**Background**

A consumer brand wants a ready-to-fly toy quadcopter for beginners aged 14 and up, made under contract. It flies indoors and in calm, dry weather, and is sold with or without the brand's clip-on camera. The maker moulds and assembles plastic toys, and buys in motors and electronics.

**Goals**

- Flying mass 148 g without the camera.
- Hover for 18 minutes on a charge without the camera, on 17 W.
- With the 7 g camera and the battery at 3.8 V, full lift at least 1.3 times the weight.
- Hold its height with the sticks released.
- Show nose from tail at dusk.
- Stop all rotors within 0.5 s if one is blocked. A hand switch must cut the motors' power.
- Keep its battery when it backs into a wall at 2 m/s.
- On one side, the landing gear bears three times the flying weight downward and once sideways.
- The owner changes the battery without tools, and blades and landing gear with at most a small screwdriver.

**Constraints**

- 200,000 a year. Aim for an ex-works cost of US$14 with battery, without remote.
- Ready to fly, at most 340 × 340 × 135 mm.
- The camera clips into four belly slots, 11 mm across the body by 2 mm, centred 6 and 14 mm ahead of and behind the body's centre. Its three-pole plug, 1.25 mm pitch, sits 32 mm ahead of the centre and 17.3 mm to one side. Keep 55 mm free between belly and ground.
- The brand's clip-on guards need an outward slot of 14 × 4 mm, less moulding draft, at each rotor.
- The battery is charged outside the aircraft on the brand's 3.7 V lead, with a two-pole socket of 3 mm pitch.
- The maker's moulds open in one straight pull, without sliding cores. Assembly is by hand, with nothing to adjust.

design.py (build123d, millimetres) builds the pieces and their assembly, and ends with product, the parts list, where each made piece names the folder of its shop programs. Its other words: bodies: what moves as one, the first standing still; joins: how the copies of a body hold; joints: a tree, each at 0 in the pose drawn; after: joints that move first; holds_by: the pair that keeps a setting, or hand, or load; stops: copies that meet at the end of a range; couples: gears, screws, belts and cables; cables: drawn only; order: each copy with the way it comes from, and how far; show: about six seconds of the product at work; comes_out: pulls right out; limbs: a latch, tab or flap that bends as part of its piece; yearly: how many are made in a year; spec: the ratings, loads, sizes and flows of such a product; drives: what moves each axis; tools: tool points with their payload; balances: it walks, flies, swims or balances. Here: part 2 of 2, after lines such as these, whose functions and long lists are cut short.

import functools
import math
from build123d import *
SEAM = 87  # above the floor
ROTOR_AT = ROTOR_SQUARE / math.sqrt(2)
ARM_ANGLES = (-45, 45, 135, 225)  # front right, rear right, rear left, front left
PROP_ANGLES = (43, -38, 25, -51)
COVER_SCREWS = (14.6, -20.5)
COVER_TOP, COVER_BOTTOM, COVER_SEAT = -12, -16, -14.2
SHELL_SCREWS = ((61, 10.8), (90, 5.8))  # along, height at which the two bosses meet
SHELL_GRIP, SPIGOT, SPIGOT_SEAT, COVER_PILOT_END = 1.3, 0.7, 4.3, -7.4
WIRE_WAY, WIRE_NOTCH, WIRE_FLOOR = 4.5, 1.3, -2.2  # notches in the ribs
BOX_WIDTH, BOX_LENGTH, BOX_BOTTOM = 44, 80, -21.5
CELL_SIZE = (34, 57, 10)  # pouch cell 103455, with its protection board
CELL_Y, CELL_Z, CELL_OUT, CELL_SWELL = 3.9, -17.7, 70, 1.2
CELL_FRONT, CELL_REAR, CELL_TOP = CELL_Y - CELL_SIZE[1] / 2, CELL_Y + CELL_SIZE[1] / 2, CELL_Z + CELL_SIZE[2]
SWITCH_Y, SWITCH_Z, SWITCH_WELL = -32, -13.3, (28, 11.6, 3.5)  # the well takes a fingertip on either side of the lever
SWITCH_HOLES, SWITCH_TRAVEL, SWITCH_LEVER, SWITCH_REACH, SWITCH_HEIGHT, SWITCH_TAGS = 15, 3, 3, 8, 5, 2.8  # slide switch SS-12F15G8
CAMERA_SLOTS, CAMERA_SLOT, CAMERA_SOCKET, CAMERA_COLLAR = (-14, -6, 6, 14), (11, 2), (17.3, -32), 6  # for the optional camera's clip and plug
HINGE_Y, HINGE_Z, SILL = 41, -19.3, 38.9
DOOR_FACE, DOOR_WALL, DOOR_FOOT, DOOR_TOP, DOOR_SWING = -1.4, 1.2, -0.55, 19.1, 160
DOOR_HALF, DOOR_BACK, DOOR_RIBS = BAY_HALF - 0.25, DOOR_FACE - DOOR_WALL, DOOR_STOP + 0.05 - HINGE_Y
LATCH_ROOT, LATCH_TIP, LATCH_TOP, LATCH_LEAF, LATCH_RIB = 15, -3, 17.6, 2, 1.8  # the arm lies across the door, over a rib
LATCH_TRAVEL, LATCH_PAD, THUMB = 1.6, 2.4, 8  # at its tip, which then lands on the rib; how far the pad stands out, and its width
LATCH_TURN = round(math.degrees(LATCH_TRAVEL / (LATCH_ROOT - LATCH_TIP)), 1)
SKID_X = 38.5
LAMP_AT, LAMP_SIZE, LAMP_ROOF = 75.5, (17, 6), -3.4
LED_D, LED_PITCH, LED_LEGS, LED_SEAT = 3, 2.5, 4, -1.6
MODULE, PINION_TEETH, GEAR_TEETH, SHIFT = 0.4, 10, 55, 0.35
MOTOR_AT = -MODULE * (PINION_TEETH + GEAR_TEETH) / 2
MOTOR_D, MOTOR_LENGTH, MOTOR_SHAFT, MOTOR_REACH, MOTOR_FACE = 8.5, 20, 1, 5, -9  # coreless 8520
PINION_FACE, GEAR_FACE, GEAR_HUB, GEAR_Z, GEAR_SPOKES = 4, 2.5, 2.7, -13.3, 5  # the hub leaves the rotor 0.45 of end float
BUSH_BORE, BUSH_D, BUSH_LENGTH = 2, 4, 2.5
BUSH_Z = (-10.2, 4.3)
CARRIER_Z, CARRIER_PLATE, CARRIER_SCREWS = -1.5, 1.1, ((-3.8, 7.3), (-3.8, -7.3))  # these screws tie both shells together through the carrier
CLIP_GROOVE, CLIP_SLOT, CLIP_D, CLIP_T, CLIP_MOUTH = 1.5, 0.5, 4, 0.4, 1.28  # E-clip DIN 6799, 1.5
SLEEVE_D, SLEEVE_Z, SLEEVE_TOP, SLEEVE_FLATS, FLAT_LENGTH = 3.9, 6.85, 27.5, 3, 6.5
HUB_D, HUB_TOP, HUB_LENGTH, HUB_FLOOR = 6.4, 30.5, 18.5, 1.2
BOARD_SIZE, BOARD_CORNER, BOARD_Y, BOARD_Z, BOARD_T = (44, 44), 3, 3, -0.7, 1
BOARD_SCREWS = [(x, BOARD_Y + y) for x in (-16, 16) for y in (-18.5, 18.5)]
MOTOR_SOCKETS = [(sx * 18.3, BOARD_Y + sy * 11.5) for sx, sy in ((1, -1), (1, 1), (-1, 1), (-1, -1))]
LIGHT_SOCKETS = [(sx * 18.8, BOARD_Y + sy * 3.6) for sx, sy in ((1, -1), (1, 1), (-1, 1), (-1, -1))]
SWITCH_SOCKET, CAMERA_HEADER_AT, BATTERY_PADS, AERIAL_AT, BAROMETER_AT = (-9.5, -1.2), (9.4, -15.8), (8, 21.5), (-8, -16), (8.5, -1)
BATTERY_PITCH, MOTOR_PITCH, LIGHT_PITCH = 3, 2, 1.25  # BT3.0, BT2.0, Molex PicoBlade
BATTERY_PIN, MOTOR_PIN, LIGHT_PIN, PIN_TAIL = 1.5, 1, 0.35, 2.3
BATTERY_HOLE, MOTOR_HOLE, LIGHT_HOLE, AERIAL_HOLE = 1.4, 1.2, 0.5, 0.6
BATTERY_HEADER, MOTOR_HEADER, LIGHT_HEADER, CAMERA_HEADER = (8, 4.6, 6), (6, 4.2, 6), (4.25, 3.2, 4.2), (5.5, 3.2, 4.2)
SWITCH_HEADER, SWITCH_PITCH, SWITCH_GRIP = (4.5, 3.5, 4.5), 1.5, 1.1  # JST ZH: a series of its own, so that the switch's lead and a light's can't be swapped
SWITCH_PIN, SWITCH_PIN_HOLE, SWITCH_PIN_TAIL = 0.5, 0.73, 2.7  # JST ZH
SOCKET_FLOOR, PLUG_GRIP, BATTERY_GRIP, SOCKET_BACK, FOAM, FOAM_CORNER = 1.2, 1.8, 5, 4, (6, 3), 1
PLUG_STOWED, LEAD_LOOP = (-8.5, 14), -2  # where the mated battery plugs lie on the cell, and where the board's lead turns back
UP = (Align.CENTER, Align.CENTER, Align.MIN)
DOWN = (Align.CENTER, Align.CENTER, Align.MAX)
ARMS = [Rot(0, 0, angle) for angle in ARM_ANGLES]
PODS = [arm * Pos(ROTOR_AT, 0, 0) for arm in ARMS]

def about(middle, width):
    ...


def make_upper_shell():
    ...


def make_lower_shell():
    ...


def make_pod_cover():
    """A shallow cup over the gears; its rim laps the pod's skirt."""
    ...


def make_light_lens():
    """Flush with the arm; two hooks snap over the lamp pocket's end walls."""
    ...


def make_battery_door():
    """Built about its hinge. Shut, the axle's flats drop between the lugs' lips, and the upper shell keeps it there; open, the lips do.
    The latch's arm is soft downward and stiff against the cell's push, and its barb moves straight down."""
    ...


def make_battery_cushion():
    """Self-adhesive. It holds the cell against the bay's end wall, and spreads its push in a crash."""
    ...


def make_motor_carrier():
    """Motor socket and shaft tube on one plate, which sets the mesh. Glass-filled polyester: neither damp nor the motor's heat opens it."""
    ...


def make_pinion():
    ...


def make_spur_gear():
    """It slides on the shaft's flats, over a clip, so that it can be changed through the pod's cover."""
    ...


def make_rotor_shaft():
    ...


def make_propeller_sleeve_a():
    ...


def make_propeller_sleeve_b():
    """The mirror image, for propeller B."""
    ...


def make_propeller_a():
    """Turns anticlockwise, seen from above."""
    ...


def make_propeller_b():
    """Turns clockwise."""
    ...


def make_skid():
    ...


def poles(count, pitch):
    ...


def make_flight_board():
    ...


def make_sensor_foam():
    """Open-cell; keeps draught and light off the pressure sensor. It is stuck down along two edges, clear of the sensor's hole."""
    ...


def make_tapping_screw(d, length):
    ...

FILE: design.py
def make_motor_can():
    """Front face on z = 0, shaft down."""
    with BuildPart() as can:
        Cylinder(MOTOR_D / 2, MOTOR_LENGTH, align=UP)
        fillet(can.edges().group_by(Axis.Z)[0], 0.4)
        Cylinder(1.5, 0.5, align=DOWN)
        with Locations((0, 0, MOTOR_LENGTH)):
            Hole(MOTOR_D / 2 - 0.5, 0.4)
        with Locations((0, 0, -0.6)):
            Cylinder(MOTOR_SHAFT / 2 + 0.03, MOTOR_LENGTH - 1.5, align=UP, mode=Mode.SUBTRACT)
    return can.part


def make_motor_shaft():
    with BuildPart() as shaft:
        with Locations((0, 0, -MOTOR_REACH)):
            Cylinder(MOTOR_SHAFT / 2, MOTOR_REACH + MOTOR_LENGTH - 3, align=UP)
        chamfer(shaft.edges().group_by(Axis.Z)[0], 0.1)
    return shaft.part


def make_bush():
    with BuildPart() as bush:
        Cylinder(BUSH_D / 2, BUSH_LENGTH, align=UP)
        Hole(BUSH_BORE / 2)
        chamfer(bush.edges().filter_by(GeomType.CIRCLE), 0.15)
    return bush.part


def make_gear_clip():
    """It opens toward +x."""
    with BuildPart() as clip:
        Cylinder(CLIP_D / 2, CLIP_T, align=UP)
        Hole(CLIP_GROOVE / 2)
        Box(CLIP_D, CLIP_MOUTH, CLIP_T, align=(Align.MIN, Align.CENTER, Align.MIN), mode=Mode.SUBTRACT)
    return clip.part


def make_led():
    with BuildPart() as led:
        Cylinder(LED_D / 2, 5.16, align=UP)
        fillet(led.edges().group_by(Axis.Z)[-1], 1.35)
        Cylinder(1.9, 1, align=UP)
        with Locations([(x, 0, 0) for x in about(0, LED_PITCH)]):
            Box(0.5, 0.5, LED_LEGS, align=DOWN)
    return led.part


def make_aerial():
    """A quarter wave of solid wire for 2.4 GHz, bent over toward the front left arm."""
    with BuildPart() as aerial:
        with BuildLine(Plane.XZ) as way:
            FilletPolyline((0, -BOARD_T - 0.8), (0, 8), (24, 8), radius=3)
        with BuildSketch(Plane.XY.offset(-BOARD_T - 0.8)):
            Circle(AERIAL_HOLE / 2 - 0.05)
        sweep(path=way.wire())
    return aerial.part


def make_battery():
    """The pouch, with its protection board taped on at the +y end; its underside lies on z = 0."""
    width, length, thick = CELL_SIZE
    with BuildPart() as cell:
        Box(width, length, thick, align=UP)
        fillet(cell.edges().filter_by(Axis.Y), 2)
        fillet(cell.faces().filter_by(Plane.XZ).edges(), 1)
    return cell.part


def make_switch_body():
    """Its mounting plate lies on z = 0, the lever points down."""
    with BuildPart() as body:
        Box(SWITCH_HOLES + 4.5, 5.7, 0.4, align=UP)
        Box(10.6, 5.7, SWITCH_HEIGHT, align=UP)
        Box(SWITCH_LEVER + SWITCH_TRAVEL, SWITCH_LEVER + 0.1, 2, align=UP, mode=Mode.SUBTRACT)
        with Locations([(x, 0, 0) for x in about(0, SWITCH_HOLES)]):
            Hole(1)
        with Locations([(k * SWITCH_TRAVEL, 0, SWITCH_HEIGHT) for k in (-1, 0, 1)]):
            Box(0.4, 1.4, SWITCH_TAGS, align=UP)
    return body.part


def make_switch_lever():
    with BuildPart() as lever:
        with Locations((-SWITCH_TRAVEL / 2, 0, 1.95)):
            Box(SWITCH_LEVER, SWITCH_LEVER, 1.95 + SWITCH_REACH, align=DOWN)
        chamfer(lever.edges().group_by(Axis.Z)[0], 0.3)
    return lever.part


def make_socket(size, pitch, pin, tail=PIN_TAIL, count=2):
    """A shrouded, keyed header, standing on z = 0."""
    length, width, high = size
    with BuildPart() as socket:
        Box(length, width, high, align=UP)
        with Locations((0, 0, SOCKET_FLOOR)):
            Box(length - 1, width - 1, high, align=UP, mode=Mode.SUBTRACT)
            with Locations((0, width / 2, 0)):
                Box(1, 2, high, align=UP, mode=Mode.SUBTRACT)
        with Locations([(x, 0, -tail) for x in poles(count, pitch)]):
            Cylinder(pin / 2, tail + high - 1.2, align=UP)
    return socket.part


def make_plug(size, pitch, pin, grip=PLUG_GRIP, count=2):
    """The crimp housing that fills that header."""
    length, width, high = size
    with BuildPart() as plug:
        with Locations((0, 0, SOCKET_FLOOR)):
            Box(length - 1, width - 1, high - SOCKET_FLOOR, align=UP)
            chamfer(plug.edges().group_by(Axis.Z)[0], 0.3)
            with Locations((0, width / 2 - 0.5, 0.5)):
                Box(0.9, 1, high - SOCKET_FLOOR, align=UP)
        with Locations((0, 0, high + 0.1)):
            Box(length, width, grip - 0.1, align=UP)
        with Locations((0, 0, high)):
            Box(length - 1, width - 1, 0.1, align=UP)
        with Locations([(x, 0, 0) for x in poles(count, pitch)]):
            Cylinder(pin / 2, high - 1, align=UP, mode=Mode.SUBTRACT)
    return plug.part


def make_lead_socket(size, pitch, pin, count=2):
    """The same shroud on the end of a lead, whose wires enter its back."""
    with BuildPart() as socket:
        add(make_socket(size, pitch, pin, 0, count))
        Box(*size[:2], SOCKET_BACK, align=DOWN)
    return socket.part


# ======== Places

AIR = Pos(0, 0, SEAM)
FLIP = Rot(180, 0, 0)
BOARD_TOP = BOARD_Z + BOARD_T
HINGE = AIR * Pos(0, HINGE_Y, HINGE_Z)
SWITCH = AIR * Pos(0, SWITCH_Y, SWITCH_Z)
CELL = AIR * Pos(0, CELL_Y, CELL_Z)
AXLES = [AIR * pod for pod in PODS]
MOTORS = [axle * Pos(MOTOR_AT, 0, MOTOR_FACE) for axle in AXLES]
LAMPS = [AIR * arm * Pos(LAMP_AT, 0, 0) for arm in ARMS]
LEDS = [lamp * Pos(0, 0, LED_SEAT + 1) * Rot(0, 0, 90) * FLIP for lamp in LAMPS]
BLADES = [axle * Rot(0, 0, prop - arm) for axle, prop, arm in zip(AXLES, PROP_ANGLES, ARM_ANGLES)]
MOTOR_PLUGS = [AIR * Pos(x, y, BOARD_TOP) * Rot(0, 0, math.copysign(90, -x)) for x, y in MOTOR_SOCKETS]
SMALL_PLUGS = [AIR * Pos(x, y, BOARD_TOP) * Rot(0, 0, math.copysign(90, -x)) for x, y in LIGHT_SOCKETS]
SWITCH_PLUG = AIR * Pos(*SWITCH_SOCKET, BOARD_TOP)
CAMERA_PLUG = AIR * Pos(*CAMERA_HEADER_AT, BOARD_TOP)
CAMERA_OUTLET = AIR * Pos(*CAMERA_SOCKET, BOX_BOTTOM + CAMERA_HEADER[2]) * Rot(0, 0, 90) * FLIP
BATTERY_PLUG = AIR * Pos(*PLUG_STOWED, CELL_TOP + BATTERY_HEADER[1] / 2) * Rot(-90, 0, 0)

if __name__ == "__main__":
    cover, lens, skid, carrier, bush, led = make_pod_cover(), make_light_lens(), make_skid(), make_motor_carrier(), make_bush(), make_led()
    can, spindle, pinion, gear, shaft = make_motor_can(), make_motor_shaft(), make_pinion(), make_spur_gear(), make_rotor_shaft()
    prop_a, prop_b, sleeve_a, sleeve_b = make_propeller_a(), make_propeller_b(), make_propeller_sleeve_a(), make_propeller_sleeve_b()
    screw_6, screw_5, screw_4, prop_screw, clip = make_tapping_screw(1.7, 6), make_tapping_screw(1.7, 5), make_tapping_screw(1.7, 4), make_tapping_screw(1.4, 5), make_gear_clip()
    motor_socket, motor_plug = make_socket(MOTOR_HEADER, MOTOR_PITCH, MOTOR_PIN), make_plug(MOTOR_HEADER, MOTOR_PITCH, MOTOR_PIN)
    small_socket, small_plug = make_socket(LIGHT_HEADER, LIGHT_PITCH, LIGHT_PIN), make_plug(LIGHT_HEADER, LIGHT_PITCH, LIGHT_PIN)
    assembly = Compound(children=[
        AIR * make_lower_shell(),  # Lower shell-1
        AIR * make_upper_shell(),  # Upper shell-1
        *[axle * cover for axle in AXLES],  # Pod cover
        *[Rot(0, 0, turn) * Pos(SKID_X, 0, 0) * skid for turn in (0, 180)],  # Skid
        *[BLADES[k] * Pos(0, 0, HUB_TOP) * prop_a for k in (1, 3)],  # Propeller A
        *[BLADES[k] * Pos(0, 0, HUB_TOP) * prop_b for k in (0, 2)],  # Propeller B
        *[BLADES[k] * sleeve_a for k in (1, 3)],  # Propeller sleeve A
        *[BLADES[k] * sleeve_b for k in (0, 2)],  # Propeller sleeve B
        *[place * Pos(0, 0, SLEEVE_TOP + HUB_FLOOR) * prop_screw for place in BLADES],  # Propeller screw
        *[axle * carrier for axle in AXLES],  # Motor carrier
        *[axle * Pos(0, 0, z) * bush for axle in AXLES for z in BUSH_Z],  # Bush
        *[axle * Pos(0, 0, GEAR_Z) * shaft for axle in AXLES],  # Rotor shaft
        *[axle * Pos(0, 0, GEAR_Z) * gear for axle in AXLES],  # Spur gear
        *[axle * Pos(0, 0, GEAR_Z - CLIP_T) * Rot(0, 0, 180) * clip for axle in AXLES],  # Gear clip
        *[MOTORS[k] * can for k in (0, 2)],  # Motor can
        *[MOTORS[k] * spindle for k in (0, 2)],  # Motor shaft
        *[MOTORS[k] * can for k in (1, 3)],  # Reverse motor can
        *[MOTORS[k] * spindle for k in (1, 3)],  # Reverse motor shaft
        *[place * Pos(0, 0, -MOTOR_REACH) * pinion for place in MOTORS],  # Pinion
        *[place * lens for place in LAMPS],  # Light lens
        *[LEDS[k] * led for k in (0, 3)],  # Front LED
        *[LEDS[k] * led for k in (1, 2)],  # Rear LED
        HINGE * make_battery_door(),  # Battery door-1
        HINGE * Pos(0, DOOR_BACK, CELL_Z + CELL_SIZE[2] / 2 - HINGE_Z) * Rot(90, 0, 0) * make_battery_cushion(),  # Battery cushion-1
        CELL * make_battery(),  # Battery-1
        SWITCH * make_switch_body(),  # Switch body-1
        SWITCH * make_switch_lever(),  # Switch lever-1
        AIR * Pos(0, 0, BOARD_Z) * make_flight_board(),  # Flight board-1
        AIR * Pos(*BAROMETER_AT, BOARD_TOP) * make_sensor_foam(),  # Sensor foam-1
        AIR * Pos(*AERIAL_AT, BOARD_TOP) * Rot(0, 0, 222) * make_aerial(),  # Aerial-1
        *[place * motor_socket for place in MOTOR_PLUGS],  # Motor socket
        *[place * motor_plug for place in MOTOR_PLUGS],  # Motor plug
        *[place * small_socket for place in SMALL_PLUGS],  # Small socket
        *[place * small_plug for place in SMALL_PLUGS],  # Small plug
        SWITCH_PLUG * make_socket(SWITCH_HEADER, SWITCH_PITCH, SWITCH_PIN, SWITCH_PIN_TAIL),  # Switch socket-1
        SWITCH_PLUG * make_plug(SWITCH_HEADER, SWITCH_PITCH, SWITCH_PIN, SWITCH_GRIP),  # Switch plug-1
        CAMERA_PLUG * make_socket(CAMERA_HEADER, LIGHT_PITCH, LIGHT_PIN, count=3),  # Camera header-1
        CAMERA_PLUG * make_plug(CAMERA_HEADER, LIGHT_PITCH, LIGHT_PIN, count=3),  # Camera plug-1
        CAMERA_OUTLET * make_lead_socket(CAMERA_HEADER, LIGHT_PITCH, LIGHT_PIN, 3),  # Camera socket-1
        BATTERY_PLUG * make_lead_socket(BATTERY_HEADER, BATTERY_PITCH, BATTERY_PIN),  # Battery socket-1
        BATTERY_PLUG * make_plug(BATTERY_HEADER, BATTERY_PITCH, BATTERY_PIN, BATTERY_GRIP),  # Battery plug-1
        *[AIR * arm * Pos(along, 0, meet - SPIGOT - SHELL_GRIP) * FLIP * screw_6 for arm in ARMS for along, meet in SHELL_SCREWS],  # Shell screw
        *[axle * Pos(x, 0, COVER_SEAT) * FLIP * screw_6 for axle in AXLES for x in COVER_SCREWS],  # Cover screw
        *[axle * Pos(x, y, CARRIER_Z - SHELL_GRIP) * FLIP * screw_6 for axle in AXLES for x, y in CARRIER_SCREWS],  # Carrier screw
        *[AIR * Pos(x, y, BOARD_TOP) * screw_5 for x, y in BOARD_SCREWS],  # Board screw
        *[SWITCH * Pos(x, 0, 0.4) * screw_4 for x in about(0, SWITCH_HOLES)],  # Switch screw
    ])


# ======== The product

def spot(place, x=0, y=0, z=0):
    return [round(v, 3) for v in (place * Pos(x, y, z)).position]


def way_point(place, point, heading, body="frame"):
    return [body, spot(place, *point), [round(b - a, 3) for a, b in zip(spot(place), spot(place, *heading))]]


def into_plug(place, header, x, reach, grip=PLUG_GRIP):
    """A wire's last bend: in from the plug's keyed side and down into it."""
    top = header[2] + grip
    return [way_point(place, (x, reach, top + reach), (0, -1, 0)), way_point(place, (x, 0, top), (0, 0, -1))]


def arm_wires(k):
    arm, inward, wires = AIR * ARMS[k], (-1, 0, 0), []
    (inner, _), (outer, _) = SHELL_SCREWS
    motor, top, notch = ROTOR_AT + MOTOR_AT, MOTOR_FACE + MOTOR_LENGTH - 0.4, WIRE_FLOOR + 0.6
    for side, motor_colour, light_colour in zip((1, -1), (("red", "blue"), ("white", "black"))[k % 2], ("red", "black")):
        wires.append({"d": 0.9, "finish": f"{motor_colour} plastic", "through": [
            way_point(arm, (motor, side * 1.7, top), (0, 0, 1)), way_point(arm, (motor - 2.7, side * 1.8, top + 2.7), inward), way_point(arm, (motor - 5.4, side * 2, top), (0, 0, -1)),
            way_point(arm, (motor - 6.6, side * 3.6, 2.5), (-0.3, side * 0.2, -1)), way_point(arm, (outer, side * WIRE_WAY, notch), inward), way_point(arm, (inner, side * WIRE_WAY, notch), inward),
            way_point(arm, (40, side * 1.5, 7), (-1, 0, 0.6)), *into_plug(MOTOR_PLUGS[k], MOTOR_HEADER, side * MOTOR_PITCH / 2, 3.5)]})
        wires.append({"d": 0.6, "finish": f"{light_colour} plastic", "through": [
            way_point(arm, (LAMP_AT, side * LED_PITCH / 2, LED_SEAT + 1 + LED_LEGS), (0, 0, 1)), way_point(arm, (LAMP_AT - 3, side * 1.8, 6.5), inward), way_point(arm, (inner + 6, side * 3.8, 1.5), (-0.7, side * 0.2, -1)),
            way_point(arm, (inner, side * WIRE_WAY, notch + 0.9), inward), way_point(arm, (40, side * 1.5, 3), (-1, 0, 0.3)), *into_plug(SMALL_PLUGS[k], LIGHT_HEADER, side * LIGHT_PITCH / 2, 3)]})
    return wires


def battery_wires():
    """The cell's lead leaves a corner and turns back over it. The board's lead lies in a loop on the cell, long enough to follow it right out of the bay."""
    wires, level, turn = [], CELL_TOP + BATTERY_HEADER[1] / 2, 4.5
    for side, colour in ((-1, "red"), (1, "black")):
        pole, corner, pad = side * BATTERY_PITCH / 2, 3 - CELL_SIZE[0] / 2 + side * 0.75, BATTERY_PADS[0] + side * BATTERY_PITCH / 2
        own = ((AIR, (corner, CELL_REAR, level - 2 * turn), (0, 1, 0)), (AIR, (corner + 1.3, CELL_REAR + turn, level - turn), (0.3, 0, 1)), (AIR, (corner + 2.6, CELL_REAR, level), (0.1, -1, 0)),
               (BATTERY_PLUG, (pole, 0, BATTERY_HEADER[2] + BATTERY_GRIP), (0, 0, -1)))
        wires.append({"d": 1.4, "finish": f"{colour} plastic", "through": [way_point(*point, "battery") for point in own]})
        start, over = PLUG_STOWED[0] + pole, level + side * 0.8
        loop = ((AIR, (start, LEAD_LOOP, over), (0, -1, 0)), (AIR, ((start + pad) / 2, LEAD_LOOP - (pad - start) / 2, over), (1, 0, 0)), (AIR, (pad, LEAD_LOOP, over), (0, 1, 0)),
                (AIR, (pad, BATTERY_PADS[1] - turn, level), (0, 1, 0)), (AIR, (pad, BATTERY_PADS[1], BOARD_Z), (0, 0, 1)))
        wires.append({"d": 1.4, "finish": f"{colour} plastic", "through": [way_point(BATTERY_PLUG, (pole, 0, -SOCKET_BACK), (0, 0, -1), "battery"), *(way_point(*point) for point in loop)]})
    return wires


def body_wires():
    wires, plug_end = [], LIGHT_HEADER[2] + PLUG_GRIP
    for tag, side in ((0, -1), (SWITCH_TRAVEL, 1)):
        wires.append({"d": 0.6, "finish": "yellow plastic", "through": [
            way_point(SWITCH, (tag, 0, SWITCH_HEIGHT + SWITCH_TAGS), (0, 0, 1)), way_point(AIR, (tag / 3, SWITCH_Y + 10, 8), (-0.2, 1, 0.4)),
            *into_plug(SWITCH_PLUG * Rot(0, 0, 180), SWITCH_HEADER, -side * SWITCH_PITCH / 2, 4, SWITCH_GRIP)]})
    for pole, colour in zip(poles(3, LIGHT_PITCH), ("red", "black", "yellow")):
        wires.append({"d": 0.6, "finish": f"{colour} plastic", "through": [
            way_point(CAMERA_OUTLET, (pole, 0, -SOCKET_BACK), (0, 0, -1)), way_point(AIR, (CAMERA_SOCKET[0] - 3 + pole, SWITCH_Y + 4, 3), (-0.3, 0.6, 1)),
            way_point(CAMERA_PLUG, (pole, -4, plug_end + 4), (0, 1, 0)), way_point(CAMERA_PLUG, (pole, 0, plug_end), (0, 0, -1))]})
    return wires


CORNERS = ("front right", "rear right", "rear left", "front left")
PROPS = ("Propeller B-1", "Propeller A-1", "Propeller B-2", "Propeller A-2")
SLEEVES = tuple(name.replace("Propeller", "Propeller sleeve") for name in PROPS)
LIGHTS = ("Front LED-1", "Rear LED-1", "Rear LED-2", "Front LED-2")
SPIN = (-1, 1, -1, 1)
RED, ABOVE, BELOW = "#f0221f plastic", [0, 0, 1], [0, 0, -1]
CANS = ("Motor can-1", "Reverse motor can-1", "Motor can-2", "Reverse motor can-2")
SPINDLES = tuple(name.replace("can", "shaft") for name in CANS)
MOTOR = "8520 coreless brushed motor, {}, 3.7 V, 53000 rpm, 0.45 ohm, 2.2 A (3 A for short times), 1 mm shaft with a knurled end"
MOTOR_CW, MOTOR_CCW = MOTOR.format("clockwise seen on its shaft, red lead plus"), MOTOR.format("anticlockwise seen on its shaft, white lead plus")
BATTERY = "high-rate lithium polymer pouch cell 103455, 3.7 V, 1800 mAh, 10C, 25 milliohm, with protection board (20 A trip) and a thermistor on that board"
SLIDE_SWITCH = "slide switch SS-12F15G8, SPDT, 0.5 A, with mounting ears"


def copies(name, count):
    return [f"{name}-{n + 1}" for n in range(count)]


def put(names, way, travel):
    return {"put": names, "from": way, "travel": travel}


def moulded(name, material, finish):
    return {name: {"folder": name.lower().replace(" ", "_"), "material": material, "finish": finish}}


def connector(name, sold_as, grams):
    return {name: {"bought": sold_as, "material": "nylon, tinned brass", "finish": "white plastic", "grams": grams}}


def drive_steps(n):
    return [{"group": f"motor {n}", "steps": [{"put": [CANS[n - 1], SPINDLES[n - 1]]}, put([f"Pinion-{n}"], BELOW, 8)]},
            {"group": f"drive {n}", "steps": [{"put": [f"Motor carrier-{n}"]}, put([f"Bush-{2 * n - 1}"], BELOW, 6), put([f"Bush-{2 * n}"], ABOVE, 6), put([f"@motor {n}"], ABOVE, 25)]},
            put([f"@drive {n}"], ABOVE, 30)]


def axle_steps(n):
    return [{"group": f"axle {n}", "steps": [{"put": [f"Rotor shaft-{n}"]}, put([SLEEVES[n - 1]], ABOVE, 18)]},
            put([f"@axle {n}"], ABOVE, 32), put([f"Spur gear-{n}"], BELOW, 8), put([f"Gear clip-{n}"], spot(ARMS[n - 1], 1), 20)]


product = {
    "name": "Toy quadcopter",
    "yearly": 200000,
    "balances": True,
    "pieces": {
        **moulded("Lower shell", "ABS", RED), **moulded("Upper shell", "ABS", RED), **moulded("Pod cover", "ABS", RED), **moulded("Battery door", "ABS", RED),
        **moulded("Skid", "PA6", RED), **moulded("Propeller A", "PP", RED), **moulded("Propeller B", "PP", RED), **moulded("Propeller sleeve A", "PA6", "#c81815 plastic"), **moulded("Propeller sleeve B", "PA6", "#c81815 plastic"),
        **moulded("Motor carrier", "PBT-GF30", "#c81815 plastic"), **moulded("Spur gear", "acetal (POM)", "white plastic"), **moulded("Pinion", "PA6", "white plastic"), **moulded("Light lens", "PC", "clear"),
        "Rotor shaft": {"folder": "rotor_shaft", "material": "stainless steel 420", "finish": "steel"},
        "Flight board": {"folder": "flight_board", "material": "FR4", "finish": "green"},
        "Sensor foam": {"folder": "sensor_foam", "material": "foam", "finish": "black foam"},
        "Battery cushion": {"folder": "battery_cushion", "material": "foam", "finish": "black foam"},
        "Motor can": {"bought": MOTOR_CW, "material": "steel, nickel plated", "finish": "nickel", "grams": 5.47},
        "Motor shaft": {"bought": MOTOR_CW, "material": "stainless steel", "finish": "steel", "grams": 0.18},
        "Reverse motor can": {"bought": MOTOR_CCW, "material": "steel, nickel plated", "finish": "nickel", "grams": 5.47},
        "Reverse motor shaft": {"bought": MOTOR_CCW, "material": "stainless steel", "finish": "steel", "grams": 0.18},
        "Gear clip": {"bought": "DIN6799 1.5"},
        "Bush": {"bought": "sintered bronze bush 2 x 4 x 2.5", "material": "sintered bronze SINT-A50, oil-soaked", "finish": "bronze", "grams": 0.15},
        "Battery": {"bought": BATTERY, "material": "foil pouch, lithium polymer", "finish": "silver foil", "grams": 38},
        "Switch body": {"bought": SLIDE_SWITCH, "material": "zinc steel", "finish": "zinc steel", "grams": 0.6},
        "Switch lever": {"bought": SLIDE_SWITCH, "material": "pom", "finish": "black plastic", "grams": 0.08},
        "Aerial": {"bought": "solid tinned wire 0.5 mm, 33 mm long", "material": "tinned copper wire", "finish": "tin", "grams": 0.05},
        "Front LED": {"bought": "LED 3", "finish": "green plastic"},
        "Rear LED": {"bought": "LED 3", "finish": "red plastic"},
        **connector("Motor socket", "BT2.0 upright header, 2 poles, 9 A", 0.2), **connector("Motor plug", "BT2.0 plug, 2 poles, 9 A", 0.2),
        **connector("Small socket", "Molex PicoBlade header 53047-0210, 2 poles, 1 A", 0.05), **connector("Small plug", "Molex PicoBlade plug 51021-0200, 2 poles, 1 A", 0.04),
        **connector("Switch socket", "JST ZH header B2B-ZR, 2 poles, 1 A", 0.07), **connector("Switch plug", "JST ZH plug ZHR-2, 2 poles, 1 A", 0.05),
        **connector("Camera header", "Molex PicoBlade header 53047-0310, 3 poles, 1 A", 0.07), **connector("Camera plug", "Molex PicoBlade plug 51021-0300, 3 poles, 1 A", 0.05),
        **connector("Camera socket", "Molex PicoBlade in-line socket 51047-0300, 3 poles, 1 A", 0.1),
        **connector("Battery socket", "BT3.0 in-line socket on a lead, 2 poles, 15 A", 0.45), **connector("Battery plug", "BT3.0 plug, 2 poles, 15 A", 0.4),
        "Shell screw": {"bought": "TAPPING 1.7x6"}, "Cover screw": {"bought": "TAPPING 1.7x6"}, "Carrier screw": {"bought": "TAPPING 1.7x6"},
        "Board screw": {"bought": "TAPPING 1.7x5"}, "Switch screw": {"bought": "TAPPING 1.7x4"}, "Propeller screw": {"bought": "TAPPING 1.4x5"},
    },
    "bodies": {
        "frame": ["Lower shell-1"],
        **{f"{corner} rotor": [PROPS[k], SLEEVES[k], *(f"{name}-{k + 1}" for name in ("Rotor shaft", "Spur gear", "Gear clip", "Propeller screw"))] for k, corner in enumerate(CORNERS)},
        **{f"{corner} motor": [SPINDLES[k], f"Pinion-{k + 1}"] for k, corner in enumerate(CORNERS)},
        "door": ["Battery door-1", "Battery cushion-1"], "switch": ["Switch lever-1"], "battery": ["Battery-1", "Battery plug-1", "Battery socket-1"],
    },
    "joins": [
        *([f"Pinion-{k + 1}", SPINDLES[k], "press"] for k in range(4)), *([SLEEVES[k], f"Rotor shaft-{k + 1}", "press"] for k in range(4)),  # on knurls
        *([CANS[k], f"Motor carrier-{k + 1}", "press"] for k in range(4)), *([f"Bush-{n + 1}", f"Motor carrier-{n // 2 + 1}", "press"] for n in range(8)),  # in crush ribs
        *([f"Gear clip-{n}", f"Rotor shaft-{n}", "snap"] for n in range(1, 5)),
        *([name, "Lower shell-1", "snap"] for name in (*copies("Light lens", 4), *copies("Skid", 2))),
        *([name, "Lower shell-1", "glue"] for name in (*LIGHTS, "Camera socket-1")),  # a dab of hot melt
        ["Sensor foam-1", "Flight board-1", "glue"], ["Battery cushion-1", "Battery door-1", "glue"],  # self-adhesive
        *([name, "Flight board-1", "solder"] for name in (*copies("Motor socket", 4), *copies("Small socket", 4), "Switch socket-1", "Camera header-1", "Aerial-1")),
        # The plugs are held by their sprung contacts and friction locks, and pull out by hand
        *([f"{kind} plug-{n + 1}", f"{kind} socket-{n + 1}", "press"] for kind, count in (("Motor", 4), ("Small", 4), ("Switch", 1), ("Battery", 1)) for n in range(count)), ["Camera plug-1", "Camera header-1", "press"],
        ["Battery socket-1", "Battery-1", "rests"],
    ],
    "joints": [
        *({"name": f"{corner} rotor", "type": "hinge", "on": "frame", "moves": f"{corner} rotor", "at": spot(AXLES[k]), "axis": ABOVE} for k, corner in enumerate(CORNERS)),
        *({"name": f"{corner} motor", "type": "hinge", "on": "frame", "moves": f"{corner} motor", "at": spot(MOTORS[k]), "axis": ABOVE} for k, corner in enumerate(CORNERS)),
        {"name": "door", "type": "hinge", "on": "frame", "moves": "door", "at": spot(HINGE), "axis": [-1, 0, 0], "range": [0, DOOR_SWING], "after": {"latch": LATCH_TURN}, "holds_by": ["latch", "Upper shell-1"]},
        {"name": "switch", "type": "slide", "on": "frame", "moves": "switch", "at": spot(SWITCH), "axis": [1, 0, 0], "range": [0, SWITCH_TRAVEL], "holds_by": ["Switch lever-1", "Switch body-1"]},
        # The mated plugs lie loose on the cell and come out with it, or ahead of it; they are parted and joined outside, in both hands
        {"name": "battery", "type": "slide", "on": "frame", "moves": "battery", "at": spot(CELL), "axis": [0, 1, 0], "range": [0, CELL_OUT], "comes_out": True, "after": {"latch": LATCH_TURN, "door": DOOR_SWING}},
    ],
    "limbs": [{"name": "latch", "of": "Battery door-1", "box": [[LATCH_TIP - 0.5, DOOR_RIBS - 0.5, LATCH_TOP - LATCH_LEAF - 0.2], [LATCH_ROOT - LATCH_TRAVEL / 2, DOOR_FACE + LATCH_PAD + 0.5, DOOR_TOP + 2]],
               "at": spot(HINGE, LATCH_ROOT - LATCH_TRAVEL / 2, (DOOR_RIBS + DOOR_FACE) / 2, LATCH_TOP - LATCH_LEAF / 2), "axis": [0, -1, 0], "range": [0, LATCH_TURN]}],
    "stops": [{"joint": "door", "at": angle, "between": ["Battery door-1", "Lower shell-1"]} for angle in (0, DOOR_SWING)],
    "couples": [{"follows": f"{corner} motor", "drive": f"{corner} rotor", "ratio": -GEAR_TEETH / PINION_TEETH, "between": [f"Pinion-{k + 1}", f"Spur gear-{k + 1}"]} for k, corner in enumerate(CORNERS)],
    # Each motor gives 0.66 mN m an ampere. Through 5.5 to 1 a rotor hovers at 4,900 rpm, 5 mN m and 1.55 A. At full throttle, with the drop in cell
    # and wires, it reaches 6,050 rpm and 2.3 A on a 3.8 V cell, and 6,500 rpm and 2.7 A on a full one: with 6% lost on the arms, 1.5 and 1.7 times the weight.
    # Rated is the motor's 2.2 A, peak the board's limit of 3 A. Two flats drive each propeller; its screw only holds it down,
    # and is locked by the thread that it forms in the nylon sleeve.
    "drives": [{"joint": f"{corner} rotor", "by": [CANS[k], SPINDLES[k]], "rated": 0.007, "peak": 0.0097, "speed": 36000, "brake": False} for k, corner in enumerate(CORNERS)],
    "tools": [{"on": "Lower shell-1", "at": spot(AIR, z=BOX_BOTTOM), "payload_kg": 0.007}],  # the camera version's module, left out here, hangs in the belly's slots and plugs into the belly's socket
    # VBAT: the cell, 3.7 V (4.2 full), 4.5 A in hover and 12.5 A at most, by two 22 AWG silicone pairs and the 15 A plug to the pads J1, where hot melt grips the lead.
    # VSW: VBAT through the slide switch (J10, the only JST ZH plug; yellow pair), 0.1 A; it feeds the regulator and the lights.
    # VMOT: VBAT through the main MOSFET Q6 (8 milliohm), which VSW turns on through Q7; it feeds motors and camera.
    # +3V0: regulator U5, 45 mA, for controller U1, inertial sensor U2, pressure sensor U3 and radio U4 with its wire aerial.
    # Motors: VMOT; MOSFETs Q1 to Q4 (60 A) with diodes D1 to D4, sockets J2 to J5 (9 A), a 26 AWG pair in each arm. These bear a stalled motor's 7.5 A.
    #   U1 reads each motor's current at its shunt (R21 to R24) in every pulse, and shortens the pulses to hold it to 3 A, also in a throttle step.
    #   A motor that takes 3 A at under 55% duty for 0.1 s is blocked (a start takes about half as long): U1 then stops all four until the throttle is shut.
    #   At low duty a blocked motor can't reach 3 A (1.5 V at 0.5 ohm), so there 80% of its stalled current at that duty, from a table in U1, counts instead.
    #   With Q1 to Q4 off, it turns on the P-channel MOSFETs Q8 to Q11 through Q12. Each lies across a motor and shorts it, at up to 5 A, which brakes the blades.
    # Lights: VSW, 9 mA each; MOSFET Q5, sockets J6 to J9, a 0.6 mm pair in each arm, soldered to the LED's legs.
    # Camera: VMOT, 0.4 A; header J11, and three 0.6 mm wires to the socket in the belly.
    # Stop: with the switch off, R19 turns Q6 off, which cuts the motors from the cell whatever Q1 to Q4 do. There are no holding brakes, encoders or fans.
    "cables": [*(wire for k in range(4) for wire in arm_wires(k)), *battery_wires(), *body_wires()],
    "order": [  # leads come on their motors, LEDs, switch, board and battery, and their plugs are listed apart from them
        {"put": ["Lower shell-1"]},
        put(copies("Light lens", 4), BELOW, 14), put(list(LIGHTS), ABOVE, 22),
        put(["Switch body-1", "Switch lever-1"], ABOVE, 35), put(copies("Switch screw", 2), ABOVE, 35), put(["Camera socket-1"], ABOVE, 35),
        *(step for n in range(1, 5) for step in drive_steps(n)),
        {"group": "board", "steps": [{"put": ["Flight board-1"]}, put([*copies("Motor socket", 4), *copies("Small socket", 4), "Switch socket-1", "Camera header-1", "Aerial-1"], ABOVE, 8), put(["Sensor foam-1"], ABOVE, 10)]},
        put(["@board"], ABOVE, 25), put(copies("Board screw", 4), ABOVE, 18), put([*copies("Motor plug", 4), *copies("Small plug", 4), "Switch plug-1", "Camera plug-1"], ABOVE, 14),
        {"group": "battery plugs", "steps": [{"put": ["Battery socket-1"]}, put(["Battery plug-1"], [0, 1, 0], 10)]},
        put(["Battery-1"], [0, 1, 0], CELL_OUT), put(["@battery plugs"], [0, 1, 0], 40),
        {"group": "door", "steps": [{"put": ["Battery door-1"]}, put(["Battery cushion-1"], [0, -1, 0], 12)]}, {"put": ["@door"], "path": [[0, 0, 3], [0, 20, 0]]},
        put(["Upper shell-1"], ABOVE, 40), put(copies("Shell screw", 8), BELOW, 36), put(copies("Carrier screw", 8), BELOW, 16),
        *(step for n in range(1, 5) for step in axle_steps(n)),
        put(copies("Pod cover", 4), BELOW, 10), put(copies("Cover screw", 8), BELOW, 12),
        put(list(PROPS), ABOVE, 22), put(copies("Propeller screw", 4), ABOVE, 10), put(copies("Skid", 2), BELOW, 15),
    ],
    "show": [
        {"move": {"switch": SWITCH_TRAVEL}, "seconds": 0.4}, {"light": True, "seconds": 0.4},
        {"move": {f"{corner} rotor": 250 * spin for corner, spin in zip(CORNERS, SPIN)}, "seconds": 1.2, "steady": True},
        {"move": {f"{corner} rotor": 2410 * spin for corner, spin in zip(CORNERS, SPIN)}, "seconds": 2.7, "steady": True},
        {"move": {"switch": 0}, "seconds": 0.3}, {"move": {"latch": LATCH_TURN}, "seconds": 0.2}, {"move": {"door": DOOR_SWING}, "seconds": 0.6}, {"move": {"battery": CELL_OUT / 2}, "seconds": 0.5},
    ],
    "spec": {"grams": 148, "volts": 3.7, "watts": 17, "run_hours": 0.3},
}
